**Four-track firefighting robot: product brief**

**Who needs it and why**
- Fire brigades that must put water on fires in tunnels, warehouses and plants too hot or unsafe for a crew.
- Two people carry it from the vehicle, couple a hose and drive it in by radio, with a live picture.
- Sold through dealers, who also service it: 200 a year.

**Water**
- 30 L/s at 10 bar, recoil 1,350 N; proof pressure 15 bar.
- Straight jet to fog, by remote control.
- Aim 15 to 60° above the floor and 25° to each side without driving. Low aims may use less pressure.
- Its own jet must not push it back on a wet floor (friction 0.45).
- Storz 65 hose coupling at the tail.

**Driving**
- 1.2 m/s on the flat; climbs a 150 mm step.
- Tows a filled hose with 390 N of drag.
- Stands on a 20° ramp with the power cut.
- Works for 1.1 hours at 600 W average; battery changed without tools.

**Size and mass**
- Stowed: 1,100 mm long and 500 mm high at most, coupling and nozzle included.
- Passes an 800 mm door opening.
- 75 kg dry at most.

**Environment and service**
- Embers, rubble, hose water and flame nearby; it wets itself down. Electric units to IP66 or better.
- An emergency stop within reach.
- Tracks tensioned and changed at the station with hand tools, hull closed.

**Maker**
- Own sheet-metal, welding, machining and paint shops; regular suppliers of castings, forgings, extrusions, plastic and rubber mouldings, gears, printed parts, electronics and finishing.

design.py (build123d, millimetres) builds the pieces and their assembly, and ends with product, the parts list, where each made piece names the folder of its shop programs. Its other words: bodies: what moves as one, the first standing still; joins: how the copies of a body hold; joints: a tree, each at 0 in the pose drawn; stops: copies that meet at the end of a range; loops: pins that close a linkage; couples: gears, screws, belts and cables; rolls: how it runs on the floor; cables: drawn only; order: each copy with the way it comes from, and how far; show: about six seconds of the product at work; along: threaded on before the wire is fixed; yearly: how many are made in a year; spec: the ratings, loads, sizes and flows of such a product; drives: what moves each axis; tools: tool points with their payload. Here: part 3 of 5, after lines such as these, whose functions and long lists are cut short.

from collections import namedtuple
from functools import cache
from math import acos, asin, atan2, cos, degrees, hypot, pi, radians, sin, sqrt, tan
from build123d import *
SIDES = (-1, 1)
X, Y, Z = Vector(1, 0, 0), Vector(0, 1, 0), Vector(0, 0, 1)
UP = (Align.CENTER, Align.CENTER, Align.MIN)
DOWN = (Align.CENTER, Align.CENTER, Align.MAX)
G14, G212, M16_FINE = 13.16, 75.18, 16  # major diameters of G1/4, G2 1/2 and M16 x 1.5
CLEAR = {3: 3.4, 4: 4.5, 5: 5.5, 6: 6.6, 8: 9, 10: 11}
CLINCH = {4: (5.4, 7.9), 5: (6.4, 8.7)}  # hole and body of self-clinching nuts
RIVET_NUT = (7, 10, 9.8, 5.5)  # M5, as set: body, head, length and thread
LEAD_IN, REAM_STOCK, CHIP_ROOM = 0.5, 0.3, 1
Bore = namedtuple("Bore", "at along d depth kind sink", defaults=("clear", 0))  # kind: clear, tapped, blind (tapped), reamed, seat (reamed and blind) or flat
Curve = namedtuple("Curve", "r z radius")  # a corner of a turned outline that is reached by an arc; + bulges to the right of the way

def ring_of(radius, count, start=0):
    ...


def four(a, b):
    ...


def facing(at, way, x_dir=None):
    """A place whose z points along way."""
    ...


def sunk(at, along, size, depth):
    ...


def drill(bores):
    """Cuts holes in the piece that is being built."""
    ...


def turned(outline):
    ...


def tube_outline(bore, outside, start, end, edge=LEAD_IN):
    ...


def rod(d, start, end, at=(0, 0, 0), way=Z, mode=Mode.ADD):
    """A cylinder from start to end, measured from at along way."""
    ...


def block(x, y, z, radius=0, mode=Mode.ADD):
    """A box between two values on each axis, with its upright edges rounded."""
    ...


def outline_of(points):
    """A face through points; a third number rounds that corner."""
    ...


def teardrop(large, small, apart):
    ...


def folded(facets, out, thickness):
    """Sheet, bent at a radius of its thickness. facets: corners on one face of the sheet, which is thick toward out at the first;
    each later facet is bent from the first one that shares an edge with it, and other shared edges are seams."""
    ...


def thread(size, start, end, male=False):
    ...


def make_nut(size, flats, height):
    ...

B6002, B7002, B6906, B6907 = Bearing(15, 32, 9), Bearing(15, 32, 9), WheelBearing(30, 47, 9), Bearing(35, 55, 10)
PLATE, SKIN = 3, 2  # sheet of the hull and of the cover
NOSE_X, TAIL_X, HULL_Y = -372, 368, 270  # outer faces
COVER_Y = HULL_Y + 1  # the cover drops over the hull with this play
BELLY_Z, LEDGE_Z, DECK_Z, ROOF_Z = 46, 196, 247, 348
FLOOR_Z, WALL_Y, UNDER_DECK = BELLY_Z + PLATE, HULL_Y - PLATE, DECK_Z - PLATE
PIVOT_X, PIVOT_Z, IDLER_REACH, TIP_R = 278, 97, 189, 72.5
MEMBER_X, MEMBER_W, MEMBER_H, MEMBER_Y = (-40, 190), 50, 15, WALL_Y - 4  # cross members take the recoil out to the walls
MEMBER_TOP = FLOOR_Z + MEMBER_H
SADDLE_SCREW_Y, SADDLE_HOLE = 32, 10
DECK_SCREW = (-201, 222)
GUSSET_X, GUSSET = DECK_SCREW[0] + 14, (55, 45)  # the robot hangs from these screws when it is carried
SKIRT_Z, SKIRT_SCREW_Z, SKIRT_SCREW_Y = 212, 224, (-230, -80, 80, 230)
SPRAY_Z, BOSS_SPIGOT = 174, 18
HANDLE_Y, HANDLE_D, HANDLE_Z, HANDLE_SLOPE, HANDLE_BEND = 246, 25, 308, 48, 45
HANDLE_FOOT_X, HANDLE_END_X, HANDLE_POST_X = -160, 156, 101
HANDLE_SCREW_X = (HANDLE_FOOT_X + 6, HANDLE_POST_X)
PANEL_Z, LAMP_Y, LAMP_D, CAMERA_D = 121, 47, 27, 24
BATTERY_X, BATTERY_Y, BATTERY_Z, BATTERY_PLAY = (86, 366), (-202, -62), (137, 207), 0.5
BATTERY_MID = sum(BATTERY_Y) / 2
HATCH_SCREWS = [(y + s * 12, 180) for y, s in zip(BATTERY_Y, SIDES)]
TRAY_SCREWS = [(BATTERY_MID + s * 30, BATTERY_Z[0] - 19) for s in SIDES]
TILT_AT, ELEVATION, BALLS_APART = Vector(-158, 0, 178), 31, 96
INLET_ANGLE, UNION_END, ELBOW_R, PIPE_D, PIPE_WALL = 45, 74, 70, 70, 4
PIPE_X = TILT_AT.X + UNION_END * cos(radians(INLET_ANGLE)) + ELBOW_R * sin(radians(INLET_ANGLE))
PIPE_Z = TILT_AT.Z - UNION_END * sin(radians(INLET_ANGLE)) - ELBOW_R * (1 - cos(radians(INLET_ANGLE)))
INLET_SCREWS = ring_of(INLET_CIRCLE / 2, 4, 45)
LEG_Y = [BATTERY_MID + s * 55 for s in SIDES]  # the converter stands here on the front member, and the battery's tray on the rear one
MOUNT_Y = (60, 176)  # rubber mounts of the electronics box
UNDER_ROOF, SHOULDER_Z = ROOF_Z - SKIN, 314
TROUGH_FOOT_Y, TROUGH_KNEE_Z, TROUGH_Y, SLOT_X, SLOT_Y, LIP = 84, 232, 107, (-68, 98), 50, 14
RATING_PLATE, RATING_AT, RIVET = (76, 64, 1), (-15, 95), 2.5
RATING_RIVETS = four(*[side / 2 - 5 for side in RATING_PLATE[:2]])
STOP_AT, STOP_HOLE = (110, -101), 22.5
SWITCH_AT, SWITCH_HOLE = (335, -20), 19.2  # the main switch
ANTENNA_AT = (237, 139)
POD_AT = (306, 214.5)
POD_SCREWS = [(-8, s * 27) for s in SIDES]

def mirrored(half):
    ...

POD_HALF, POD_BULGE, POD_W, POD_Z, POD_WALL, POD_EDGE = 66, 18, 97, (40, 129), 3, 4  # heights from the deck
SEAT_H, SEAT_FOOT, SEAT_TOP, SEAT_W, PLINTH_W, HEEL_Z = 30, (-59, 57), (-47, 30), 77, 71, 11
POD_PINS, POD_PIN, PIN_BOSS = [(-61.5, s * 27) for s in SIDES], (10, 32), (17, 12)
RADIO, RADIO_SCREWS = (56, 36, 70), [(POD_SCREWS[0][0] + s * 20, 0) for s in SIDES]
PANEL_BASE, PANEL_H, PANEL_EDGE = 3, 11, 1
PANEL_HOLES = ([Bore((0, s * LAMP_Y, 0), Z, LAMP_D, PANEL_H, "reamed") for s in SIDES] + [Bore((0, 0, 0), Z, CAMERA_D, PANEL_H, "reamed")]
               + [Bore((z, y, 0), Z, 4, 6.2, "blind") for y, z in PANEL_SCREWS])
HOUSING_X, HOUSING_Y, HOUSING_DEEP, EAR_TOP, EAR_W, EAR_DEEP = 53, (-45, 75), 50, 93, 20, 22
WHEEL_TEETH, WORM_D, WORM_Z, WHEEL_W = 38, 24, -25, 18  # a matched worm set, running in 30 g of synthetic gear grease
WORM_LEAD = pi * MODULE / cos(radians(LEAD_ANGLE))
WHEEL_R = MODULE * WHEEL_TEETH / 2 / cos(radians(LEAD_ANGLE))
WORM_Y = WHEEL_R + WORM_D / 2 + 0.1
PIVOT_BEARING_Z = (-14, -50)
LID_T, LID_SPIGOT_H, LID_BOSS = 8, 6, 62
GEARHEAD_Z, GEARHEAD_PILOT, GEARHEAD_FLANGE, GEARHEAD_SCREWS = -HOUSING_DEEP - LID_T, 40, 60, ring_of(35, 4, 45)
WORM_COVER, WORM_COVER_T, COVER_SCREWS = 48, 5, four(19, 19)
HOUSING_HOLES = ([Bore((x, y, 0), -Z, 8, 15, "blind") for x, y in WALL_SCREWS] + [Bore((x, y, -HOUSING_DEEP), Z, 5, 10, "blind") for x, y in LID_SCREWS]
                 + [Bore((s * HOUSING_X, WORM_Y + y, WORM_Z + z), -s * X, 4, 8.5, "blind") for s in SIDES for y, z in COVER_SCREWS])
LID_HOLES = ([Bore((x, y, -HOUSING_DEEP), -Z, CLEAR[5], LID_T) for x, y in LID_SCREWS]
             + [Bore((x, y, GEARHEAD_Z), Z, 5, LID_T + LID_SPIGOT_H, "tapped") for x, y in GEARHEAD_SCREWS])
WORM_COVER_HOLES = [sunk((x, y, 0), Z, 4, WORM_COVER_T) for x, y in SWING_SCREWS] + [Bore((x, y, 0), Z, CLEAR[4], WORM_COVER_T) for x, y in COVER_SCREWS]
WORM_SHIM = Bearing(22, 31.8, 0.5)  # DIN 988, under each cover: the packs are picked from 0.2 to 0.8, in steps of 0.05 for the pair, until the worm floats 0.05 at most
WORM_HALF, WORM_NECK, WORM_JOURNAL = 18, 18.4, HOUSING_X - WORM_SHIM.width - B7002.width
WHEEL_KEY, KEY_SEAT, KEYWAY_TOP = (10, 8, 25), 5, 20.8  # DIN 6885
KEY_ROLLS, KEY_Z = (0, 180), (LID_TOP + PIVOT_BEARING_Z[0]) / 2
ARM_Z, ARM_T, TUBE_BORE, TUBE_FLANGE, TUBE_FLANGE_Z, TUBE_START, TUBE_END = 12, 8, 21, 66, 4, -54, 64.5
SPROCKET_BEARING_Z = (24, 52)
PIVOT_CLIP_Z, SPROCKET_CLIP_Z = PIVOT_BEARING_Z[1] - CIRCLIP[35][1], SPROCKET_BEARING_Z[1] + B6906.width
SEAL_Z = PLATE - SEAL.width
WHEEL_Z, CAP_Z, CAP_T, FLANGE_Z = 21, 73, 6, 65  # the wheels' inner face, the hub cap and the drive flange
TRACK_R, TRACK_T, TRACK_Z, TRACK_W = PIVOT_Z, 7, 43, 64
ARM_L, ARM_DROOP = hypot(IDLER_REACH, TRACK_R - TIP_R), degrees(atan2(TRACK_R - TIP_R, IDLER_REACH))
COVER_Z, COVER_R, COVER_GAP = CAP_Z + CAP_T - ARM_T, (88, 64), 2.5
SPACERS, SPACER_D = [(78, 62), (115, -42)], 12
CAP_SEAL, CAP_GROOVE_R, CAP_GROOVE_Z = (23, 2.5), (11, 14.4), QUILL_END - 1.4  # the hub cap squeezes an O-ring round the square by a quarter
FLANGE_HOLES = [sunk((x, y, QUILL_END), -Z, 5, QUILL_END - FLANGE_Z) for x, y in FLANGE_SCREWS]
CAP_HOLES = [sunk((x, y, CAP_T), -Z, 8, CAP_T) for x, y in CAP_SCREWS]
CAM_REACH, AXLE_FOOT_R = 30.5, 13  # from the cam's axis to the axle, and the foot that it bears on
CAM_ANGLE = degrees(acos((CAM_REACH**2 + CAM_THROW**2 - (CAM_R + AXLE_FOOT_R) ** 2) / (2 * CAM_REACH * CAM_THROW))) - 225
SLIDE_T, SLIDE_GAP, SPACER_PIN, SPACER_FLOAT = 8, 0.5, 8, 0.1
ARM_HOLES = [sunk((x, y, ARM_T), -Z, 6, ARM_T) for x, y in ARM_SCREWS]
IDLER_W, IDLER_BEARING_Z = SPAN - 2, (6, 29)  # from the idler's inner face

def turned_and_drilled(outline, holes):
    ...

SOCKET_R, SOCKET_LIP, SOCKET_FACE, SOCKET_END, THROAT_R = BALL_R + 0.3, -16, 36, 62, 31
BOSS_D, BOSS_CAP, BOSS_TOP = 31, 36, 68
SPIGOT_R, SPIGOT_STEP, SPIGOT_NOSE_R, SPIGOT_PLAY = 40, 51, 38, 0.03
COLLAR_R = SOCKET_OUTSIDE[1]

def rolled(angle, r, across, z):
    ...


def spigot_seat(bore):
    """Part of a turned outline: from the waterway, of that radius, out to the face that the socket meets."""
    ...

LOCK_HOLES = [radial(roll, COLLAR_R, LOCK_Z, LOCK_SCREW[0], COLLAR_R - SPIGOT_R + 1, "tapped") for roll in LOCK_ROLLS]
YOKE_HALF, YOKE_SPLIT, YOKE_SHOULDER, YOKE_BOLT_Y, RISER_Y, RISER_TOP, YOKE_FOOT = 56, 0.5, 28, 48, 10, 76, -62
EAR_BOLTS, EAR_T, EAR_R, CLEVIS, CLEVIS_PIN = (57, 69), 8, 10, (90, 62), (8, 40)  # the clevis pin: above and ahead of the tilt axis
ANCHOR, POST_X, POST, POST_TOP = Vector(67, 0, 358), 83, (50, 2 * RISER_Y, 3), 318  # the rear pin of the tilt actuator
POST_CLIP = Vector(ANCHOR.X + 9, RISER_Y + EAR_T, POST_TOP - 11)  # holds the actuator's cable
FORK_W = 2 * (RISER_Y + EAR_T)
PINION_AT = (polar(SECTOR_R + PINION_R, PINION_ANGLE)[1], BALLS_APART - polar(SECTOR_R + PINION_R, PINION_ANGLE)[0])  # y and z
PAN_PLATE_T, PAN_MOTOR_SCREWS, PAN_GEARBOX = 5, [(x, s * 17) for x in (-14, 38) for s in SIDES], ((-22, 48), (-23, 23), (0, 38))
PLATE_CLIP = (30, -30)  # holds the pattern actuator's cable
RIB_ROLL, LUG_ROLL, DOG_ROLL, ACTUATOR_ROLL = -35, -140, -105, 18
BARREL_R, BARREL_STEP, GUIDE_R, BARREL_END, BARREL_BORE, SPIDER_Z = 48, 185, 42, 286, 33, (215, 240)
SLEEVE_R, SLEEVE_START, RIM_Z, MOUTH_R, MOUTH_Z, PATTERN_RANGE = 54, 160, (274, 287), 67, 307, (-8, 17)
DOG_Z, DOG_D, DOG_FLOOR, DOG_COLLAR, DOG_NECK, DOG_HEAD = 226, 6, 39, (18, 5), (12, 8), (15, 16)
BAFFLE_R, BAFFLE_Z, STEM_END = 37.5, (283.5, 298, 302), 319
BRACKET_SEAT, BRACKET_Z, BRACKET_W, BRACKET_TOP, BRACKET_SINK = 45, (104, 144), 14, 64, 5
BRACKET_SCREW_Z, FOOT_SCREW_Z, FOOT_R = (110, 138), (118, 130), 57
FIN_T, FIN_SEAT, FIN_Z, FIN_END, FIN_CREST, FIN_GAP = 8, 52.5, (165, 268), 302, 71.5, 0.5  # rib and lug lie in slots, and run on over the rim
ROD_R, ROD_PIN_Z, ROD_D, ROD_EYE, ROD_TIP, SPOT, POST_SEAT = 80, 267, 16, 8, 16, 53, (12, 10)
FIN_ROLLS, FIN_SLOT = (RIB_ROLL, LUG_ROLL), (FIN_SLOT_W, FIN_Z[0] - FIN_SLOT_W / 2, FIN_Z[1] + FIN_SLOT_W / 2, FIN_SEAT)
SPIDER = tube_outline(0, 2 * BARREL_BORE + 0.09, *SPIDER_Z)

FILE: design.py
SPIDER_HOLES = [Bore((0, 0, SPIDER_Z[1]), -Z, 12, SPIDER_Z[1] - SPIDER_Z[0], "tapped")]
STEM = [(0, SPIDER_Z[0] + 2), (6, SPIDER_Z[0] + 2, 1), (6, SPIDER_Z[1] - 3), (4.8, SPIDER_Z[1] - 3), (4.8, SPIDER_Z[1]), (9, SPIDER_Z[1]), (9, BAFFLE_Z[0]), (6, BAFFLE_Z[0]), (6, STEM_END - 2),
        Curve(1, STEM_END, 9), (0, STEM_END)]
STEM_THREADS = [thread(12, (0, 0, SPIDER_Z[0] + 2), (0, 0, SPIDER_Z[1] - 3), True), thread(12, (0, 0, STEM_END - 2), (0, 0, BAFFLE_Z[1] - 4), True)]
BAFFLE = [(6.05, BAFFLE_Z[0]), (BAFFLE_R - 7.5, BAFFLE_Z[0]), (BAFFLE_R, BAFFLE_Z[0] + 7.5), (BAFFLE_R, BAFFLE_Z[2] - 3), Curve(BAFFLE_R - 3, BAFFLE_Z[2], 3), (BAFFLE_R - 6, BAFFLE_Z[2]),
          (BAFFLE_R - 9, BAFFLE_Z[1]), (6.05, BAFFLE_Z[1])]


@cache
def spider_windows():
    with BuildSketch() as windows:
        Circle(THROAT_R - 1)
        Circle(10, mode=Mode.SUBTRACT)
        with PolarLocations(THROAT_R / 2, 3):
            Rectangle(THROAT_R, 4, mode=Mode.SUBTRACT)
        fillet(windows.vertices(), 4.5)
    return windows.sketch


@cache
def make_spider():
    with BuildPart() as spider:
        add(turned(SPIDER))
        extrude(spider_windows(), amount=SPIDER_Z[1], dir=Z, mode=Mode.SUBTRACT)
        drill(SPIDER_HOLES)
    return spider.part


@cache
def make_stem():
    return turned(STEM)


@cache
def make_baffle():
    return turned(BAFFLE)


@cache
def make_dog_screw():
    long, (collar, low), (neck, middle), (head, high) = SPOT - DOG_FLOOR - 0.5, DOG_COLLAR, DOG_NECK, DOG_HEAD
    return turned([(0, -long), (DOG_D / 2, -long), (DOG_D / 2, GUIDE_R + 0.6 - SPOT), (5, GUIDE_R + 0.6 - SPOT), (5, 0), (collar / 2, 0), (collar / 2, low, 1),
                   (neck / 2, low), (neck / 2, middle), (head / 2, middle, LEAD_IN), (head / 2, high, 1), (0, high)])


@cache
def make_wafer_screw(head, height, length):
    return turned([(0, -length), (2, -length), (2, 0), (head / 2, 0), (head / 2, height, LEAD_IN), (0, height)])


CASE_SEAM = 1  # between a gearbox and its motor's can


def actuator_case(gearbox, tube, rod_d, motor_at, motor_d, motor_end, cavity):
    """A linear actuator along z: a tube and a parallel motor on one gearbox."""
    with BuildPart() as case:
        with BuildSketch(Plane.XY.offset(gearbox[0])):
            add(teardrop(motor_d / 2 + 1.5, tube[0] / 2 + 2, hypot(*motor_at)).moved(Location(motor_at, 180 + degrees(atan2(motor_at[1], motor_at[0])))))
        extrude(amount=gearbox[1] - gearbox[0], dir=Z)
        rod(tube[0], gearbox[1], tube[1])
        rod(motor_d - 2 * CASE_SEAM, gearbox[1], gearbox[1] + CASE_SEAM, motor_at)
        with Locations(motor_at):
            add(turned(tube_outline(0, motor_d, gearbox[1] + CASE_SEAM, motor_end)))
        rod(rod_d + 0.1, cavity, tube[1], mode=Mode.SUBTRACT)
    return case.part


PATTERN_GEARBOX, PATTERN_TUBE, PATTERN_CAP, PATTERN_MOTOR_AT, PATTERN_ROD = (92, 124), (24, 250), (26, 8), (13.5, -30.5), 100
ROD_TIP_HOLES = [Bore((0, 0, ROD_TIP), -Z, 5, ROD_TIP - 1, "tapped")]  # a set screw holds the post in the eye
PATTERN_FOOT_HOLES = [Bore((FOOT_R - ROD_R, 0, z), Y, 4, 10, "tapped") for z in FOOT_SCREW_Z]


@cache
def make_pattern_actuator():
    with BuildPart() as case:
        add(actuator_case(PATTERN_GEARBOX, PATTERN_TUBE, ROD_D, PATTERN_MOTOR_AT, 44, 214, ROD_PIN_Z - PATTERN_ROD + PATTERN_RANGE[0] - 3))
        add(turned(tube_outline(ROD_D + 0.1, PATTERN_CAP[0], PATTERN_TUBE[1] - PATTERN_CAP[1], PATTERN_TUBE[1])))
        block((FOOT_R - ROD_R - 6, -9), (0, 10), (BRACKET_Z[0], BRACKET_Z[1] - 8))
        drill(PATTERN_FOOT_HOLES)
    return case.part


@cache
def make_pattern_rod():
    with BuildPart() as push_rod:
        add(turned(tube_outline(0, ROD_D, -PATTERN_ROD, ROD_TIP, 2)))
        rod(ROD_EYE, -ROD_D, ROD_D, way=X, mode=Mode.SUBTRACT)
        drill(ROD_TIP_HOLES)
    return push_rod.part


# The controller reads the pipe's pressure and keeps the jet so steep that its push, 135 N a bar, stays within the tracks' grip on a wet floor (friction 0.45): 53 degrees over the floor at 10 bar,
# 50 at 8, 44 at 6 and 27 at 3.6, with pan and the arms' pitch counted in. It refuses a lower aim; as the pressure rises it lifts the nozzle, and warns the operator. Without a signal it takes 10 bar.
TILT_RANGE = (27, 70)  # any lower, the nozzle would meet the ledge; the rear arms pitch the robot 17 degrees more, for a jet at 10 with the pump at 2.5 bar
TILT_GEARBOX, TILT_TUBE, TILT_MOTOR, TILT_ROD_D, TILT_ROD, EYE_W = (21, 55), (30, 168), (46, 46, 141), 24, 125, 2 * RISER_Y - 0.4
TILT_WIPER, TILT_CAP_Z, TILT_EYE = (27, 173), 138, (19, 14)  # the cap shuts the rib of the end switches; the rod's eye: diameter, and length behind the pin


@cache
def make_tilt_actuator():
    """The origin is its rear pin, along y; the motor lies at +x."""
    with BuildPart() as case:
        add(actuator_case(TILT_GEARBOX, TILT_TUBE, TILT_ROD_D, (TILT_MOTOR[0], 0), *TILT_MOTOR[1:], TILT_GEARBOX[1]))
        block((0, 21), (-6, 6), (TILT_GEARBOX[1], TILT_TUBE[1]), 2)
        block((0, 22.5), (-7.5, 7.5), (TILT_CAP_Z, TILT_WIPER[1]), 2)
        rod(TILT_WIPER[0], TILT_TUBE[1], TILT_WIPER[1])
        rod(TILT_ROD_D + 0.1, TILT_GEARBOX[1], TILT_WIPER[1], mode=Mode.SUBTRACT)
        block((-9, 9), (-EYE_W / 2, EYE_W / 2), (0, TILT_GEARBOX[0]))
        rod(18, -EYE_W / 2, EYE_W / 2, way=Y)
        rod(CLEVIS_PIN[0] + 0.1, -EYE_W, EYE_W, way=Y, mode=Mode.SUBTRACT)
    return case.part


@cache
def make_tilt_rod():
    with BuildPart() as push_rod:
        add(turned(tube_outline(0, TILT_ROD_D, -TILT_ROD, -TILT_EYE[1])))
        add(turned(tube_outline(0, TILT_EYE[0], -2 * TILT_EYE[1], 9, 2)))
        rod(CLEVIS_PIN[0] + 0.1, -EYE_W, EYE_W, way=Y, mode=Mode.SUBTRACT)
    return push_rod.part


# ---------------------------------------------------------------- waterway
PIPE_BORE, FLANGE_L, FLANGE_R, INLET_DEEP = PIPE_D - 2 * PIPE_WALL, 40, 54, 20
PIPE_END = TAIL_X - PLATE - FLANGE_L
UNION = [*spigot_seat(PIPE_BORE / 2), (COLLAR_R, SOCKET_FACE, LEAD_IN), (COLLAR_R, SPIGOT_STEP + 1), (SPIGOT_R + 4, SPIGOT_STEP + 6), (SPIGOT_R + 4, SOCKET_END + 4), (PIPE_D / 2, UNION_END - 4),
         (PIPE_D / 2, UNION_END), (PIPE_BORE / 2, UNION_END)]
INLET_FLANGE = [(PIPE_BORE / 2, -FLANGE_L), (PIPE_D / 2, -FLANGE_L), (PIPE_D / 2, 5 - FLANGE_L), (G212 / 2 + 6, -INLET_DEEP - 4), (FLANGE_R, -INLET_DEEP), (FLANGE_R, 0, LEAD_IN), (G212 / 2, 0),
                (G212 / 2, 4 - INLET_DEEP), (G212 / 2 + 0.3, 4 - INLET_DEEP), (G212 / 2 + 0.3, -INLET_DEEP), (PIPE_BORE / 2, -INLET_DEEP)]  # G2 1/2 inside
INLET_HOLES = [Bore((x, y, 0), -Z, 8, 15, "blind") for x, y in INLET_SCREWS]
INLET_THREAD = thread(G212, (0, 0, 0), (0, 0, 4 - INLET_DEEP))
INLET_GASKET, GASKET_GAP = (62, 74, 3), 2.5
GAUGE_X, GAUGE_FLATS, GAUGE_HEX, GAUGE_BODY, GAUGE_L = 40, 22, 8, 45, 53  # the transmitter that tells the controller the pressure in the pipe
PIPE_HOLES = [Bore(X * x + way * PIPE_D / 2, -way, BOSS_SPIGOT + 0.1, PIPE_WALL + 2) for x, way in ((0, Z), (GAUGE_X, -Y))]
SADDLE_T, SADDLE_HALF, SADDLE_TOP = 15, 40, -12
SADDLE_HOLES = [Bore((s * SADDLE_SCREW_Y, MEMBER_TOP - PIPE_Z, SADDLE_T / 2), Y, 8, 14, "blind") for s in SIDES]
BOSS_L, BOSS_OUTSIDE = 22, 24
SPRAY_BOSS = [(0, -PLATE), (BOSS_SPIGOT / 2, -PLATE), (BOSS_SPIGOT / 2, 0), (BOSS_OUTSIDE / 2, 0), (BOSS_OUTSIDE / 2, BOSS_L, LEAD_IN), (0, BOSS_L)]
BOSS_HOLES = [Bore((0, 0, BOSS_L), -Z, G14, BOSS_L + PLATE, "tapped")]
HEAD_FLATS, HEAD_HEX, HEAD_L, HEAD_THREAD = 20, 7, 19, 12
# A deflector cap on three posts spreads the jet of the orifice all round, in a sheet that leans back on the robot: it washes hull, flank and tracks, and rains over the cover
HEAD_R, ORIFICE, ORIFICE_Z, SLIT_Z, SLIT, SLIT_LEAN, HEAD_POST, HEAD_RECESS = 7.5, 2, 10, 12.5, 2, 10, (2, 5.5), (10, 1)
SPRAY_HEAD = [(3, -HEAD_THREAD), (G14 / 2, -HEAD_THREAD, 1), (G14 / 2, 0), (HEAD_FLATS * 0.6, 0), (HEAD_FLATS * 0.6, HEAD_HEX, 1.5), (HEAD_R, HEAD_HEX), (HEAD_R, SLIT_Z),
              (ORIFICE / 2, SLIT_Z + (HEAD_R - ORIFICE / 2) * tan(radians(SLIT_LEAN))), (ORIFICE / 2, ORIFICE_Z), (3, ORIFICE_Z - 2)]  # R1/4 outside: it seals in its thread, clear of the flank
DEFLECTOR = [(0, SLIT_Z + SLIT + HEAD_R * tan(radians(SLIT_LEAN))), (HEAD_R, SLIT_Z + SLIT), (HEAD_R, HEAD_L, 1), (HEAD_RECESS[0] / 2, HEAD_L), (HEAD_RECESS[0] / 2, HEAD_L - HEAD_RECESS[1]), (0, HEAD_L - HEAD_RECESS[1])]
VALVE_Z, VALVE_H, HOSE_Z, HOSE, HOSE_BEND, ELBOW_Y = PIPE_Z + PIPE_D / 2 + BOSS_L, 44, 228, (4, 6), 30, 232


@cache
def make_union():
    return turned_and_drilled(UNION, LOCK_HOLES)


@cache
def make_inlet_flange():
    return turned_and_drilled(INLET_FLANGE, INLET_HOLES)


@cache
def make_elbow():
    """Starts level at the origin and turns up toward -x."""
    with BuildPart() as elbow:
        with BuildSketch(Plane.YZ):
            Circle(PIPE_D / 2)
            Circle(PIPE_BORE / 2, mode=Mode.SUBTRACT)
        revolve(axis=Axis((0, 0, ELBOW_R), Y), revolution_arc=INLET_ANGLE)
    return elbow.part


@cache
def make_pipe():
    with BuildPart() as pipe:
        rod(PIPE_D, PIPE_X, PIPE_END, way=X)
        rod(PIPE_BORE, PIPE_X, PIPE_END, way=X, mode=Mode.SUBTRACT)
        drill(PIPE_HOLES)
    return pipe.part


@cache
def make_saddle():
    with BuildPart() as saddle:
        with BuildSketch():
            add(outline_of([(-SADDLE_HALF, MEMBER_TOP - PIPE_Z), (SADDLE_HALF, MEMBER_TOP - PIPE_Z), (SADDLE_HALF, SADDLE_TOP), (-SADDLE_HALF, SADDLE_TOP)]))
            Circle(PIPE_D / 2, mode=Mode.SUBTRACT)
        extrude(amount=SADDLE_T)
        drill(SADDLE_HOLES)
    return saddle.part


POST_FOOT = sqrt((PIPE_D / 2) ** 2 - (POST[1] / 2) ** 2)
# A chute under the roof's slot carries embers and rubble forward, away from battery, converter, valve and hoses, to where a hand or a hose reaches them past the monitor
CHUTE_X, CHUTE_Z, CHUTE_SLOPE, CHUTE_Y, CHUTE_NOTCH, CHUTE_TAB_TOP = (-85, 104), 230, 10, 62, (55, 32), 293  # the notch passes the post and the actuator's cable
CHUTE_SCREWS, CHUTE_TAB_Y = [(POST_X + s * 12, CHUTE_TAB_TOP - 8) for s in SIDES], -POST[1] / 2 - 1 - SKIN
POST_HOLES = [Bore((x - POST_X, -POST[1] / 2, z - PIPE_Z), Y, RIVET_NUT[0], POST[2]) for x, z in CHUTE_SCREWS]


@cache
def make_post():
    """The origin lies on the pipe's axis."""
    with BuildPart() as post:
        with BuildSketch(Plane.XY.offset(POST_FOOT)):
            Rectangle(*POST[:2])
            Rectangle(POST[0] - 2 * POST[2], POST[1] - 2 * POST[2], mode=Mode.SUBTRACT)
        extrude(amount=POST_TOP - PIPE_Z - POST_FOOT)
        rod(PIPE_D, -POST[0], POST[0], way=X, mode=Mode.SUBTRACT)
        drill(POST_HOLES)
    return post.part


@cache
def make_trough_floor():
    on_slope = lambda x, y, rise=0: (x, y, CHUTE_Z + (x - CHUTE_X[0]) * tan(radians(CHUTE_SLOPE)) + rise)
    (front, rear), (notch_x, notch_y), tab_x, relief_y = CHUTE_X, CHUTE_NOTCH, CHUTE_NOTCH[0] + 2 * SKIN, CHUTE_TAB_Y - 3 * SKIN
    floor = [(front, -CHUTE_Y), (rear, -CHUTE_Y), (rear, CHUTE_TAB_Y), (tab_x, CHUTE_TAB_Y), (tab_x, relief_y), (notch_x, relief_y), (notch_x, notch_y), (rear, notch_y), (rear, CHUTE_Y), (front, CHUTE_Y)]
    walls = [[on_slope(x, s * CHUTE_Y, rise) for x, rise in ((front, 0), (rear, 0), (rear, LIP), (front, LIP))] for s in SIDES]
    tab = [on_slope(tab_x, CHUTE_TAB_Y), on_slope(rear, CHUTE_TAB_Y), (rear, CHUTE_TAB_Y, CHUTE_TAB_TOP), (tab_x, CHUTE_TAB_Y, CHUTE_TAB_TOP)]
    with BuildPart() as chute:
        add(folded([[on_slope(*p) for p in floor], *walls, tab], -Z, SKIN))
        drill([Bore((x, CHUTE_TAB_Y, z), Y, CLEAR[5], SKIN) for x, z in CHUTE_SCREWS])
    return chute.part


@cache
def make_spray_boss():
    return turned_and_drilled(SPRAY_BOSS, BOSS_HOLES)


@cache
def make_spray_head():
    with BuildPart() as head:
        with BuildSketch():
            RegularPolygon(HEAD_FLATS / 2, 6, major_radius=False)
        extrude(amount=HEAD_L, both=True)
        add(turned(SPRAY_HEAD), mode=Mode.INTERSECT)
        for x, y in ring_of(HEAD_POST[1], 3, 60):
            rod(HEAD_POST[0], ORIFICE_Z, HEAD_L - 2, (x, y, 0))
        add(turned(DEFLECTOR))
        with Locations((0, 0, HEAD_L - HEAD_RECESS[1])):
            with PolarLocations(0, 2, angular_range=180):
                Box(HEAD_RECESS[0] - 2, 1.2, HEAD_RECESS[1], align=DOWN, mode=Mode.SUBTRACT)
    return head.part


@cache
def make_pressure_transmitter():
    with BuildPart() as gauge:
        add(make_nut(3, GAUGE_FLATS, GAUGE_HEX))
        add(turned([(1.5, -HEAD_THREAD), (G14 / 2, -HEAD_THREAD, 1), (G14 / 2, 0), (1.5, 0)]))
        add(turned([(0, GAUGE_HEX), (GAUGE_FLATS / 2 - 0.5, GAUGE_HEX), (GAUGE_FLATS / 2 - 0.5, GAUGE_BODY, 1), (5, GAUGE_BODY), (5, GAUGE_L, 1), (0, GAUGE_L)]))
    return gauge.part


@cache
def make_coupling():
    """Storz 65, with its two claws 81 apart."""
    with BuildPart() as coupling:
        add(turned([(PIPE_BORE / 2, GASKET_GAP - INLET_DEEP), (G212 / 2, GASKET_GAP - INLET_DEEP, 1), (G212 / 2, 12), (54, 18), (54, 42, 2), (41, 42), (41, 36), (34, 36), (34, 43), (PIPE_BORE / 2 - 2, 43)]))
        for s in SIDES:
            block(sorted((s * 40.5, s * 47)), (-12, 12), (36, 56))
            block(sorted((s * 40.5, s * 52)), (-12, 12), (51, 56))
    return coupling.part


@cache
def make_spray_valve():
    with BuildPart() as valve:
        block((-13, 13), (-13, 13), (0, VALVE_H), 3)
        rod(G14, -9, 0)
        rod(28, 13, 52, (0, 0, VALVE_H / 2), -X)
        drill([Bore((0, 0, VALVE_H), -Z, G14, 10), Bore((0, 0, VALVE_H), -Z, HOSE[0], VALVE_H + 9)])
    return valve.part


@cache
def make_push_in(reach, ways):
    """A push-in tee or elbow on a G1/4 stud; its ways point along y."""
    with BuildPart() as fitting:
        rod(G14, -8, 0)
        add(make_nut(HOSE[0], 17, 5))
        rod(13, 5, reach + 7)
        for s in ways:
            rod(14, 0, 22, (0, 0, reach), s * Y)
        drill([Bore((0, 0, -8), Z, HOSE[0], reach + 10)] + [Bore((0, s * 22, reach), -s * Y, d, deep) for s in ways for d, deep in ((HOSE[1], 12), (HOSE[0], 22))])
    return fitting.part


@cache
def make_spray_hose():
    with BuildPart() as hose:
        with BuildLine() as path:
            FilletPolyline((0, 10, HOSE_Z), (0, ELBOW_Y, HOSE_Z), (0, ELBOW_Y, SPRAY_Z + 10), radius=HOSE_BEND)
        with BuildSketch(Plane(origin=path.line @ 0, z_dir=Y)):
            Circle(HOSE[1] / 2)
            Circle(HOSE[0] / 2, mode=Mode.SUBTRACT)
        sweep()
    return hose.part


# ---------------------------------------------------------------- battery and electronics
TRAY_Z, TRAY_LIP, TRAY_TONGUE, TRAY_FLANGE = BATTERY_Z[0], 14, (14, 48), 29  # a tongue: how far it reaches, and its half width
LEG_H = TRAY_Z - PLATE - MEMBER_TOP
PLUG_AT, PLUG_BODY, PLUG_NOSE, PLUG_SCREW_Y = Vector(BATTERY_X[0] - PLATE, BATTERY_MID, sum(BATTERY_Z) / 2), (64, 24, 22), (30, 14, 12), 25
TRAY_HOLES = [sunk((MEMBER_X[1], y, TRAY_Z), -Z, 4, PLATE) for y in LEG_Y] + [sunk(PLUG_AT + (PLATE, s * PLUG_SCREW_Y, 0), -X, 4, PLATE) for s in SIDES]
PLUG_HOLES = [Bore((s * PLUG_SCREW_Y, 0, 0), Z, 4, 10, "tapped") for s in SIDES]
PAD, PAD_Z, GRIP_Z = (110, 20, 3), BATTERY_Z[0] + 18, BATTERY_Z[1] - 22  # the hatch squeezes its foam pad by a third
THUMB_SCREW = (5, 10)


@cache
def make_battery_tray():
    front, rear, top, (reach, half) = BATTERY_X[0], TAIL_X - PLATE, BATTERY_Z[1] + BATTERY_PLAY, TRAY_TONGUE
    side = (BATTERY_Y[1] - BATTERY_Y[0]) / 2 + BATTERY_PLAY
    ends = (front + reach, rear - reach)
    floor = mirrored([(front, half, TRAY_Z), (ends[0], half, TRAY_Z), (ends[0], side, TRAY_Z), (ends[1], side, TRAY_Z), (ends[1], half, TRAY_Z), (rear, half, TRAY_Z)])
    walls = [mirrored([(x, half, TRAY_Z), (x, half, z)]) for x, z in ((front, BATTERY_Z[1] - 12), (rear, TRAY_Z - TRAY_FLANGE))]
    run = [(side, TRAY_Z), (side, top), (side - TRAY_LIP, top)]
    sides = [[(ends[0], s * a[0], a[1]), (ends[1], s * a[0], a[1]), (ends[1], s * b[0], b[1]), (ends[0], s * b[0], b[1])] for a, b in zip(run, run[1:]) for s in SIDES]
    with BuildPart() as tray:
        with Locations((0, BATTERY_MID)):
            add(folded([floor, *walls, *sides], -Z, PLATE))
        block((ends[0] + 15, ends[1] - 15), (LEG_Y[0] + 14, LEG_Y[1] - 14), (TRAY_Z - PLATE, TRAY_Z), 15, Mode.SUBTRACT)
        with BuildSketch(Plane.XZ.offset(-BATTERY_MID)):
            with Locations((sum(ends) / 2, PLUG_AT.Z)):
                with GridLocations(118, 1, 2, 1):
                    RectangleRounded(104, 38, 10)
        extrude(amount=side + PLATE, both=True, mode=Mode.SUBTRACT)
        with Locations(facing(PLUG_AT, X, Y)):
            Box(PLUG_NOSE[0] + 1, PLUG_NOSE[1] + 1, PLATE, align=UP, mode=Mode.SUBTRACT)
        drill(TRAY_HOLES + [Bore((rear, y, z), -X, CLINCH[5][0], PLATE) for y, z in TRAY_SCREWS])
    return tray.part


@cache
def make_tray_leg():
    with BuildPart() as leg:
        add(make_nut(4, 7, LEG_H))
        rod(4, -10, LEG_H - 12)
    return leg.part

@cache
def make_battery_hatch():
    """Flat, seen from behind; one corner is cut away for the hose coupling."""
    (outer, _), (inner, knee), low, high = *HATCH_SCREWS, BATTERY_Z[0] - 9, SKIRT_Z - 1
    with BuildPart() as hatch:
        with BuildSketch():
            add(outline_of([(outer - 10, low, 5), (BATTERY_Y[1] + 6, low, 5), (inner + 10, knee - 20, 5), (inner + 10, high, 5), (outer - 10, high, 5)]))
            with Locations(*HATCH_SCREWS):
                Circle(CLEAR[5] / 2, mode=Mode.SUBTRACT)
        extrude(amount=PLATE)
    return hatch.part


@cache
def make_thumb_screw():
    """DIN 464."""
    size, length = THUMB_SCREW
    return turned([(0, -length), (size / 2, -length, LEAD_IN), (size / 2, 0), (size, 0), (size, 1.5 * size), (2 * size, 1.5 * size, LEAD_IN), (2 * size, 2.3 * size, LEAD_IN), (0, 2.3 * size)])


@cache
def make_battery_pad():
    with BuildPart() as pad:
        with BuildSketch():
            RectangleRounded(*PAD[:2], 3)
        extrude(amount=PAD[2])
    return pad.part


@cache
def make_battery():
    """Its socket lies in the front end, and a recessed grip in the rear one."""
    with BuildPart() as pack:
        block(BATTERY_X, BATTERY_Y, BATTERY_Z)
        fillet(pack.edges(), 5)
        with Locations(facing(PLUG_AT, X, Y)):
            Box(PLUG_NOSE[0] + 0.2, PLUG_NOSE[1] + 0.2, PLUG_NOSE[2] + 1, align=UP, mode=Mode.SUBTRACT)
        with Locations(facing((BATTERY_X[1], BATTERY_MID, GRIP_Z), X, Y)):
            Box(80, 28, 18, align=DOWN, mode=Mode.SUBTRACT)
            with Locations((0, 10)):
                Box(80, 8, 4, align=DOWN)
    return pack.part


@cache
def make_battery_plug():
    with BuildPart() as plug:
        Box(*PLUG_NOSE, align=DOWN)
        chamfer(plug.faces().sort_by(Axis.Z)[0].edges(), 2)
        Box(*PLUG_BODY, align=UP)
        drill(PLUG_HOLES)
    return plug.part


MOUNT_H = 15
BOX_X, BOX_Y, BOX_Z, BOX_RIM = (-78, 218), (50, 186), (MEMBER_TOP + MOUNT_H + SKIN, 194), 16  # inner faces
BOX_MID, BOX_TOP = (sum(BOX_X) / 2, sum(BOX_Y) / 2), BOX_Z[1] + PLATE
BOX_SEAL_T, BOX_SEAL_GAP = 3, 2  # the lid bears on the nuts, which stand as high as the squeezed foam
BOX_SCREWS = [(BOX_MID[0] + (k - 1.5) * 90, y) for k in range(4) for y in (BOX_Y[0] - 11, BOX_Y[1] + 11)] + [(x + s * 11, BOX_MID[1]) for x, s in zip(BOX_X, SIDES)]
ENTRY, ENTRY_Z, SIGNAL_Z, POWER_Z, ENTRY_PITCH = (112, 42), 160, 147, 173, 14
SIGNAL_Y = [BOX_MID[1] + (k - 3.5) * ENTRY_PITCH for k in range(8)]
POWER_Y, BATTERY_FEED_Y, CONVERTER_FEED_Y = ([BOX_MID[1] + k * ENTRY_PITCH for k in slots] for slots in ((-2, 2), (0, 1), (-3, -1)))  # the feeds pass the front entry only
SIGNAL_D, POWER_D, CORE_D, FEED_D = 4.5, 7, 5.2, 8.5
BOARD, BOARD_SCREWS, STANDOFF_H = (190, 130, 1.6), four(70, 60), 60
BOARD_Z, STOP_SLOT = BOX_Z[0] + STANDOFF_H, 3  # the stop button's cable passes the board by
BOARD_PEGS = [(end * (BOARD[0] / 2 - 4.7), y - BOX_MID[1]) for end in SIDES for slot, y in enumerate(SIGNAL_Y) if (end, slot) != (1, STOP_SLOT)]  # of the sockets
Unit = namedtuple("Unit", "size places")
UNIT_EAR, UNIT_EAR_T, UNIT_STUD = 7, 4, (4, 12)
DRIVER = Unit((52, 100, 26), [(BOX_MID[0] + s * 88, BOX_MID[1]) for s in SIDES])
CONTACTOR = Unit((70, 50, 44), [(BOX_MID[0], BOX_MID[1] + ENTRY_PITCH)])
CONVERTER = Unit((80, LEG_Y[1] - LEG_Y[0] - 2 * UNIT_EAR, 39), [(MEMBER_X[0], BATTERY_MID)])  # it sheds its heat into the cross member


def unit_ears(size):
    return [s * (size[1] / 2 + UNIT_EAR) for s in SIDES]


UNIT_STUDS = [(x, y + ear_y) for unit in (DRIVER, CONTACTOR) for x, y in unit.places for ear_y in unit_ears(unit.size)]


@cache
def make_box():  # its four corners are welded shut, where the seams are drawn open
    plan = [(BOX_X[0], BOX_Y[0]), (BOX_X[1], BOX_Y[0]), (BOX_X[1], BOX_Y[1]), (BOX_X[0], BOX_Y[1])]
    walls = [[(*a, BOX_Z[0]), (*b, BOX_Z[0]), (*b, BOX_Z[1]), (*a, BOX_Z[1])] for a, b in zip(plan, plan[1:] + plan[:1])]
    with BuildPart() as box:
        add(folded([[(*p, BOX_Z[0]) for p in plan], *walls], -Z, SKIN))
        with BuildSketch(Plane.YZ):
            with Locations((BOX_MID[1], ENTRY_Z)):
                RectangleRounded(*ENTRY, 4)
        extrude(amount=BOX_X[1] + SKIN, both=True, mode=Mode.SUBTRACT)
        floor = [(x, y, CLEAR[4]) for x in MEMBER_X for y in MOUNT_Y] + [(x, y, UNIT_STUD[0]) for x, y in UNIT_STUDS] + [(BOX_MID[0] + x, BOX_MID[1] + y, CLEAR[3]) for x, y in BOARD_SCREWS]
        drill([Bore((x, y, BOX_Z[0]), -Z, d, SKIN) for x, y, d in floor])
    return box.part


def lid_plate(thickness, hole, frame):
    with BuildPart() as plate:
        with BuildSketch():
            with Locations(BOX_MID):
                RectangleRounded(BOX_X[1] - BOX_X[0] + 2 * (BOX_RIM + SKIN), BOX_Y[1] - BOX_Y[0] + 2 * (BOX_RIM + SKIN), BOX_RIM)
            with Locations(*BOX_SCREWS):
                Circle(hole / 2, mode=Mode.SUBTRACT)
        extrude(amount=thickness)
        if frame:
            block(BOX_X, BOX_Y, (0, thickness), 4, Mode.SUBTRACT)
    return plate.part


@cache
def make_box_rim():
    return lid_plate(PLATE, CLINCH[4][0], True)


@cache
def make_box_gasket():
    return lid_plate(BOX_SEAL_T, CLINCH[4][1], True)


@cache
def make_box_lid():
    return lid_plate(SKIN, CLEAR[4], False)


@cache
def make_entry_frame(end):
    """The plugs pass the bare window; the frame is then shut round their cables and snaps in from +z. x runs across, y up."""
    rows = [(SIGNAL_Y, SIGNAL_Z, SIGNAL_D), (POWER_Y, POWER_Z, POWER_D)] + [(BATTERY_FEED_Y + CONVERTER_FEED_Y, POWER_Z, FEED_D)] * (end < 0)
    with BuildPart() as frame:
        for over, z in ((0.8, (-SKIN - 2, -SKIN)), (0.2, (-SKIN, 0)), (5, (0, 4))):
            block(*[(-side / 2 - over, side / 2 + over) for side in ENTRY], z, 4 + over)
        with Locations(*[(0, z - ENTRY_Z, 4) for z in (SIGNAL_Z, POWER_Z)]):
            Box(2 * ENTRY[0], 0.6, 1, align=DOWN, mode=Mode.SUBTRACT)
        drill([Bore((end * (y - BOX_MID[1]), z - ENTRY_Z, 4), -Z, d, 8) for row, z, d in rows for y in row])
    return frame.part


@cache
def make_board():
    with BuildPart() as board:
        with BuildSketch():
            Rectangle(*BOARD[:2])
            with Locations(*BOARD_SCREWS):
                Circle(1.6, mode=Mode.SUBTRACT)
            with Locations(*BOARD_PEGS):
                Circle(1.5, mode=Mode.SUBTRACT)
        extrude(amount=BOARD[2])
    return board.part


@cache
def make_unit(size):
    """A potted power unit with cooling ribs and two ears."""
    with BuildPart() as unit:
        Box(*size, align=UP)
        with Locations((0, 0, size[2])):
            with GridLocations(1, 8, 1, int(size[1] / 8) - 1):
                Box(size[0] - 24, 4, 6, align=DOWN, mode=Mode.SUBTRACT)
        with BuildSketch():
            SlotCenterToCenter(size[1] + 2 * UNIT_EAR, 2 * UNIT_EAR, rotation=90)
        extrude(amount=UNIT_EAR_T)
        drill([Bore((0, y, 0), Z, CLEAR[UNIT_STUD[0]], UNIT_EAR_T) for y in unit_ears(size)])
    return unit.part


@cache
def make_clinch_stud(size, length):
    return turned([(0, 0), (size / 2, 0), (size / 2, length, 0.45), (0, length)])


@cache
def make_rubber_mount():
    with BuildPart() as mount:
        rod(15, 0, MOUNT_H)
        rod(4, -10, 0)
        drill([Bore((0, 0, MOUNT_H), -Z, 4, 5)])
    return mount.part


RADIO_HOLES = [Bore((x - POD_SCREWS[0][0], y, 0), Z, 4, 8, "tapped") for x, y in RADIO_SCREWS]


@cache
def make_radio():
    with BuildPart() as radio:
        block((-RADIO[0] / 2, RADIO[0] / 2), (-RADIO[1] / 2, RADIO[1] / 2), (0, RADIO[2]), 3)
        drill(RADIO_HOLES)
    return radio.part


SWITCH_DEEP = 37


@cache
def make_main_switch():
    with BuildPart() as switch:
        add(turned([(0, -30), (8.5, -30), (8.5, -16), (9.5, -16), (9.5, 0), (11, 0), (11, 2, 0.8), (7.25, 2), (7.25, 2.3), (0, 2.3)]))
        rod(12, -SWITCH_DEEP, -30)  # the potted outlet of its lead
    return switch.part


# ---------------------------------------------------------------- bought fittings on the outside
ANTENNA_H = 150


@cache
def make_antenna():
    return turned([(0, -14), (5, -14), (5, 0), (8, 0), (8, 22), (7, 26), (6.5, ANTENNA_H - 6), Curve(1, ANTENNA_H, 6), (0, ANTENNA_H)])


@cache
def make_stop_button():
    with BuildPart() as button:
        add(turned([(0, -16), (11, -16), (11, 0), (26, 0), (26, 7), Curve(18, 15, 8), (0, 15)]))
        with BuildPart() as wing:
            with BuildSketch(Plane.XZ):
                add(outline_of([(-18, 10), (18, 10), (16, 31, 8), (-16, 31, 8)]))
            extrude(amount=6, both=True)
            fillet(wing.faces().filter_by(Plane.XZ).edges(), 2.5)
        rod(16, 13, 32)
        fillet(button.faces().sort_by(Axis.Z)[-1].edges(), 0.8)
    return button.part


STOP_BLOCK_H = 44


@cache
def make_stop_contacts():
    with BuildPart() as contacts:
        rod(32, -16, 0)
        block((-20, 20), (-15, 15), (-STOP_BLOCK_H, -16), 2)
        drill([Bore((0, 0, 0), -Z, 22, 16)])
    return contacts.part


LAMP_L, CAMERA_L, CAMERA_PROUD = 26, 34, 15


@cache
def make_lamp():
    return turned([(0, -LAMP_L), (LAMP_D / 2 - 0.02, -LAMP_L, 1), (LAMP_D / 2 - 0.02, PANEL_BASE), Curve(1, PANEL_BASE + 1, 90), (0, PANEL_BASE + 1)])


@cache
def make_camera():
    return turned([(0, CAMERA_PROUD - CAMERA_L), (CAMERA_D / 2 - 0.02, CAMERA_PROUD - CAMERA_L, 1), (CAMERA_D / 2 - 0.02, CAMERA_PROUD, LEAD_IN), (9, CAMERA_PROUD), (9, CAMERA_PROUD - 0.5), (0, CAMERA_PROUD - 0.5)])


# ---------------------------------------------------------------- where the copies stand
Corner = namedtuple("Corner", "name end side hand pivot arm gearbox worm")


def corner(name, end, side):
    """hand is +1 where the pivot's x points to the middle of the robot."""
    hand = end * side
    pivot = facing((end * PIVOT_X, side * WALL_Y, PIVOT_Z), side * Y, -side * X)
    angle = 90 - hand * (90 + ARM_DROOP)
    gearbox = pivot * facing((0, WORM_Y, WORM_Z), hand * X, -Y)
    tooth = -WHEEL_R * radians((angle - 90 + 180 / WHEEL_TEETH) % (360 / WHEEL_TEETH) - 180 / WHEEL_TEETH)  # the wheel's top tooth, along the worm
    return Corner(name, end, side, hand, pivot, pivot * Rot(0, 0, angle), gearbox, gearbox * Rot(0, 0, -360 * hand * tooth / WORM_LEAD))


CORNERS = [corner("front left", -1, -1), corner("front right", -1, 1), corner("rear left", 1, -1), corner("rear right", 1, 1)]
FLIP = Rot(180, 0, 0)
HERE = Location()


def aimed(at, elevation):
    return facing(at, (-cos(radians(elevation)), 0, sin(radians(elevation))), (sin(radians(elevation)), 0, cos(radians(elevation))))


def spot(place, *point):
    return (place * Pos(*point)).position


def heading(place, way=Z):
    return spot(place, *way) - place.position


TILT = aimed(TILT_AT, ELEVATION)
PAN = TILT * Pos(0, 0, BALLS_APART)
INLET = aimed(TILT_AT, INLET_ANGLE) * Rot(180, 0, 90)
CLEVIS_AT = spot(TILT, CLEVIS[0], 0, CLEVIS[1])
PUSH = facing(ANCHOR, CLEVIS_AT - ANCHOR, Y.cross(CLEVIS_AT - ANCHOR))
PATTERN = PAN * Rot(0, 0, ACTUATOR_ROLL) * Pos(ROD_R, 0, 0)
TO_PINION = Vector(0, PINION_AT[0], PINION_AT[1] - BALLS_APART)
SECTOR = PAN * facing((-BOSS_TOP, 0, 0), -X, TO_PINION)
PAN_PINION = TILT * facing((-BOSS_TOP + 0.5, *PINION_AT), -X, TO_PINION)
PAN_PLATE = TILT * facing((YOKE_FOOT - PAN_PLATE_T, *PINION_AT), X, Y)
PAN_MOTOR = PAN_PLATE * Pos(0, 0, PAN_PLATE_T)
CLEVISES = [facing(at - Y * FORK_W / 2, -Y) for at in (CLEVIS_AT, ANCHOR)]
CLIPS = [PAN_MOTOR * facing((*PLATE_CLIP, 0), Z, -Y), facing(POST_CLIP, Y, X)]
PANEL = facing((NOSE_X, 0, PANEL_Z), -X, Z)
OUTLET = facing((TAIL_X - PLATE, 0, PIPE_Z), X, Y)
PODS = [Pos(POD_AT[0], s * POD_AT[1], DECK_Z) for s in SIDES]
GAUGE_BOSS = facing((GAUGE_X, -PIPE_D / 2, PIPE_Z), -Y, X)
BOSSES = [facing((0, s * WALL_Y, SPRAY_Z), -s * Y, X) for s in SIDES]
FIN = {roll: PAN * facing(rolled(roll, 0, -FIN_T / 2, 0), rolled(roll, 0, 1, 0), Z) for roll in FIN_ROLLS}


def each_corner(places):
    return [place for c in CORNERS for place in places(c)]


def screws_in(place, bores, above=0):
    """A screw at the mouth of each hole, or so far above it."""
    return [place * facing(Vector(b.at) - Vector(b.along) * above, -Vector(b.along)) for b in bores]


def worm_ends(c):
    return [c.gearbox * Pos(0, 0, HOUSING_X), c.gearbox * FLIP * Pos(0, 0, HOUSING_X)]


def drive_face(c):
    """The leads point to the middle of the robot, but the one behind the box points up."""
    return c.pivot * facing((0, 0, GEARHEAD_Z), -Z, Y if c.end > 0 and c.side > 0 else c.hand * X)


def swing_face(c):
    return worm_ends(c)[0] * Pos(0, 0, WORM_COVER_T) * Rot(0, 0, 180)


def encoder_face(c):
    """The front leads point inward, the rear ones up."""
    return worm_ends(c)[1] * Pos(0, 0, WORM_COVER_T) * Rot(0, 0, 180 if c.end > 0 else -90 * c.hand)


def idler_place(c, z=0):
    return c.arm * Pos(ARM_L, 0, WHEEL_Z + z)


def bearings(name, places):
    return {f"{name} inner ring": places, f"{name} outer ring": places}


AT = {
    "Tub": [HERE], "Hood": [HERE], "Deck": [HERE], "Left cheek": [HERE], "Right cheek": [HERE], "Left tail side": [HERE], "Right tail side": [HERE],
    "Nose plate": [facing((NOSE_X, 0, 0), X, Y)],
    "Tail plate": [facing((TAIL_X - PLATE, 0, 0), X, Y)],
    "Ledge": [facing((NOSE_X + PLATE, 0, LEDGE_Z), Y, X)],
    "Cross member": [Pos(x, 0, FLOOR_Z) for x in MEMBER_X],
    "Rail gusset": [facing((GUSSET_X - s * PLATE / 2, s * WALL_Y, UNDER_DECK - PLATE), s * X, -s * Y) for s in SIDES],
    "Spray boss": [*BOSSES, Pos(0, 0, PIPE_Z + PIPE_D / 2), GAUGE_BOSS],
    "Hull nut": [facing((DECK_SCREW[0], s * DECK_SCREW[1], UNDER_DECK - PLATE), -Z) for s in SIDES] + [facing((TAIL_X - PLATE, y, SKIRT_SCREW_Z), -X) for y in SKIRT_SCREW_Y]
                + [facing((TAIL_X - PLATE, y, z), -X) for y, z in HATCH_SCREWS],
    "Cover screw": [Pos(DECK_SCREW[0], s * DECK_SCREW[1], DECK_Z) for s in SIDES] + [facing((TAIL_X + PLATE, y, SKIRT_SCREW_Z), X) for y in SKIRT_SCREW_Y],
    "Flank": [facing((0, y, 0), -Y, X) for y in (-COVER_Y, COVER_Y + SKIN)],
    "Rating plate": [Pos(*RATING_AT, ROOF_Z)],
    "Plate rivet": [Pos(RATING_AT[0] + x, RATING_AT[1] + y, ROOF_Z + RATING_PLATE[2]) for x, y in RATING_RIVETS],
    "Handle": [Pos(0, s * HANDLE_Y, DECK_Z) for s in SIDES],
    "Handle post": [Pos(HANDLE_POST_X, s * HANDLE_Y, DECK_Z) for s in SIDES],
    "Handle screw": [facing((x, s * HANDLE_Y, UNDER_DECK), -Z) for s in SIDES for x in HANDLE_SCREW_X],
    "Pod": PODS, "Pod seat": PODS,
    "Pod pin": [p * Pos(x, y, 1) for p in PODS for x, y in POD_PINS],
    "Pod nut": [p * Pos(x, y, SEAT_H) * FLIP for p in PODS for x, y in POD_SCREWS],
    "Pod screw": [p * Pos(x, y, -PLATE) * FLIP for p in PODS for x, y in POD_SCREWS],
    "Pod grommet": [p * Pos(POD_SCREWS[0][0], 0, 0) for p in PODS],
    "Control radio": [PODS[0] * Pos(POD_SCREWS[0][0], 0, SEAT_H)],
    "Video radio": [PODS[1] * Pos(POD_SCREWS[0][0], 0, SEAT_H)],
    "Radio screw": [p * Pos(x, y, SEAT_H - POD_WALL) * FLIP for p in PODS for x, y in RADIO_SCREWS],
    "Antenna": [Pos(ANTENNA_AT[0], s * ANTENNA_AT[1], DECK_Z) for s in SIDES],
    "Antenna nut": [facing((ANTENNA_AT[0], s * ANTENNA_AT[1], UNDER_DECK), -Z) for s in SIDES],
    "Stop button": [Pos(*STOP_AT, ROOF_Z)],
    "Stop contacts": [Pos(*STOP_AT, UNDER_ROOF)],
    "Main switch": [Pos(*SWITCH_AT, DECK_Z)],
    "Main switch nut": [facing((*SWITCH_AT, UNDER_DECK), -Z)],
    "Lamp panel": [PANEL], "Camera": [PANEL],
    "Lamp": [PANEL * Pos(0, s * LAMP_Y, 0) for s in SIDES],
    "Panel screw": screws_in(PANEL, PANEL_HOLES[3:], PLATE),

    "Pivot housing": each_corner(lambda c: [c.pivot]),
    "Pivot lid": each_corner(lambda c: [c.pivot]),
    "Wall screw": each_corner(lambda c: screws_in(c.pivot, HOUSING_HOLES[:4], PLATE)),
    "Lid screw": each_corner(lambda c: screws_in(c.pivot, HOUSING_HOLES[4:8], LID_T)),
    "Worm cover screw": each_corner(lambda c: [end * Pos(x, y, WORM_COVER_T) for end in worm_ends(c) for x, y in COVER_SCREWS]),
    "Shaft seal": each_corner(lambda c: [c.pivot * Pos(0, 0, SEAL_Z)]),
    **bearings("Pivot bearing", each_corner(lambda c: [c.pivot * Pos(0, 0, z) for z in PIVOT_BEARING_Z])),
    "Swing tube": each_corner(lambda c: [c.arm]),
    "Wheel key": each_corner(lambda c: [c.arm * Rot(0, 0, roll) * Pos(B6907.bore / 2 - KEY_SEAT, 0, KEY_Z) for roll in KEY_ROLLS]),
    "Worm wheel": each_corner(lambda c: [c.arm * Pos(0, 0, WORM_Z)]),
    "Pivot circlip": each_corner(lambda c: [c.arm * Pos(0, 0, PIVOT_CLIP_Z)]),
    "Worm": each_corner(lambda c: [c.worm]),
    "Encoder magnet": each_corner(lambda c: [c.worm * Pos(0, 0, -HOUSING_X)]),
    **bearings("Worm bearing", each_corner(lambda c: [end * Pos(0, 0, WORM_JOURNAL - HOUSING_X) for end in worm_ends(c)])),
    "Worm shim": each_corner(lambda c: [end * Pos(0, 0, -WORM_SHIM.width) for end in worm_ends(c)]),
    "Worm cover": each_corner(worm_ends),
    "Swing motor": each_corner(lambda c: [swing_face(c)]),
    "Swing motor shaft": each_corner(lambda c: [c.worm * Pos(0, 0, HOUSING_X + WORM_COVER_T)]),
    "Swing encoder": each_corner(lambda c: [encoder_face(c)]),
    "Swing motor screw": each_corner(lambda c: screws_in(worm_ends(c)[0], WORM_COVER_HOLES[:4]) + screws_in(worm_ends(c)[1], WORM_COVER_HOLES[:4:2])),
    "Drive motor": each_corner(lambda c: [drive_face(c)]),
    "Drive motor shaft": each_corner(lambda c: [c.pivot * Pos(0, 0, GEARHEAD_Z) * FLIP]),
    "Gearhead screw": each_corner(lambda c: screws_in(c.pivot, LID_HOLES[4:], LID_T)),
    "Quill": each_corner(lambda c: [c.pivot]),
    "Quill seal": each_corner(lambda c: [c.arm * Pos(0, 0, TUBE_END) * FLIP]),

    "Arm plate": each_corner(lambda c: [c.arm * Pos(0, 0, ARM_Z)]),
    "Arm screw": each_corner(lambda c: screws_in(c.arm * Pos(0, 0, ARM_Z), ARM_HOLES)),
    "Idler axle": each_corner(lambda c: [idler_place(c, -1)]),
    "Tension cam": each_corner(lambda c: [c.arm * Pos(ARM_L - CAM_REACH, 0, ARM_Z + ARM_T) * Rot(0, 0, CAM_ANGLE)]),
    "Cam nut": each_corner(lambda c: [c.arm * Pos(ARM_L - CAM_REACH, 0, ARM_Z) * FLIP]),
    "Axle clamp screw": each_corner(lambda c: [c.arm * Pos(ARM_L, 0, ARM_Z) * FLIP]),
    "Axle screw": each_corner(lambda c: [c.arm * Pos(ARM_L, 0, COVER_Z + ARM_T)]),
    "Arm spacer": each_corner(lambda c: [c.arm * Pos(x, c.hand * y, ARM_Z + ARM_T) for x, y in SPACERS]),
    "Spacer clamp screw": each_corner(lambda c: [c.arm * Pos(x, c.hand * y, ARM_Z - SPACER_FLOAT) * FLIP for x, y in SPACERS]),
    "Spacer screw": each_corner(lambda c: [c.arm * Pos(x, c.hand * y, COVER_Z + ARM_T) for x, y in SPACERS]),
    "Track slide": each_corner(lambda c: [c.arm * (Pos(0, 0, z) if c.hand > 0 else Pos(0, 0, z + SLIDE_T) * FLIP) for z in (ARM_Z + ARM_T, COVER_Z - SLIDE_T)]),
    "Idler": each_corner(lambda c: [idler_place(c)]),
    "Idler spacer": each_corner(lambda c: [idler_place(c, IDLER_BEARING_Z[0] + B6002.width)]),
    **bearings("Idler bearing", each_corner(lambda c: [idler_place(c, z) for z in IDLER_BEARING_Z])),
    "Axle circlip": each_corner(lambda c: [idler_place(c, IDLER_BEARING_Z[1] + B6002.width)]),
    "Sprocket": each_corner(lambda c: [c.pivot]),
    **bearings("Sprocket bearing", each_corner(lambda c: [c.pivot * Pos(0, 0, z) for z in SPROCKET_BEARING_Z])),
    "Bearing spacer": each_corner(lambda c: [c.pivot * Pos(0, 0, SPROCKET_BEARING_Z[0] + B6906.width)]),
    "Sprocket circlip": each_corner(lambda c: [c.arm * Pos(0, 0, SPROCKET_CLIP_Z)]),
    "Drive flange": each_corner(lambda c: [c.pivot]),
    "Cap seal": each_corner(lambda c: [c.pivot * Pos(0, 0, (CAP_GROOVE_Z + CAP_Z) / 2)]),
    "Flange screw": each_corner(lambda c: screws_in(c.pivot, FLANGE_HOLES)),
    **dict.fromkeys(("Track", "Track cord", "Track tread"), each_corner(lambda c: [c.arm * Pos(0, 0, TRACK_Z) * (HERE if c.hand > 0 else FLIP)])),
    "Track guide": each_corner(lambda c: [c.pivot]),
    "Arm cover A": [c.arm * Pos(0, 0, COVER_Z) for c in CORNERS if c.hand > 0],
    "Arm cover B": [c.arm * Pos(0, 0, COVER_Z) for c in CORNERS if c.hand < 0],
    "Hub cap": each_corner(lambda c: [c.pivot * Pos(0, 0, CAP_Z)]),
    "Cap screw": each_corner(lambda c: screws_in(c.pivot * Pos(0, 0, CAP_Z), CAP_HOLES)),

    "Pipe": [Pos(0, 0, PIPE_Z)], "Elbow": [Pos(PIPE_X, 0, PIPE_Z)], "Union": [INLET], "Inlet flange": [OUTLET], "Coupling": [OUTLET],
    "Lock screw": screws_in(INLET, LOCK_HOLES) + screws_in(PAN, LOCK_HOLES),
    "Inlet gasket": [OUTLET * Pos(0, 0, -INLET_DEEP)],
    "Inlet screw": screws_in(OUTLET, INLET_HOLES, PLATE),
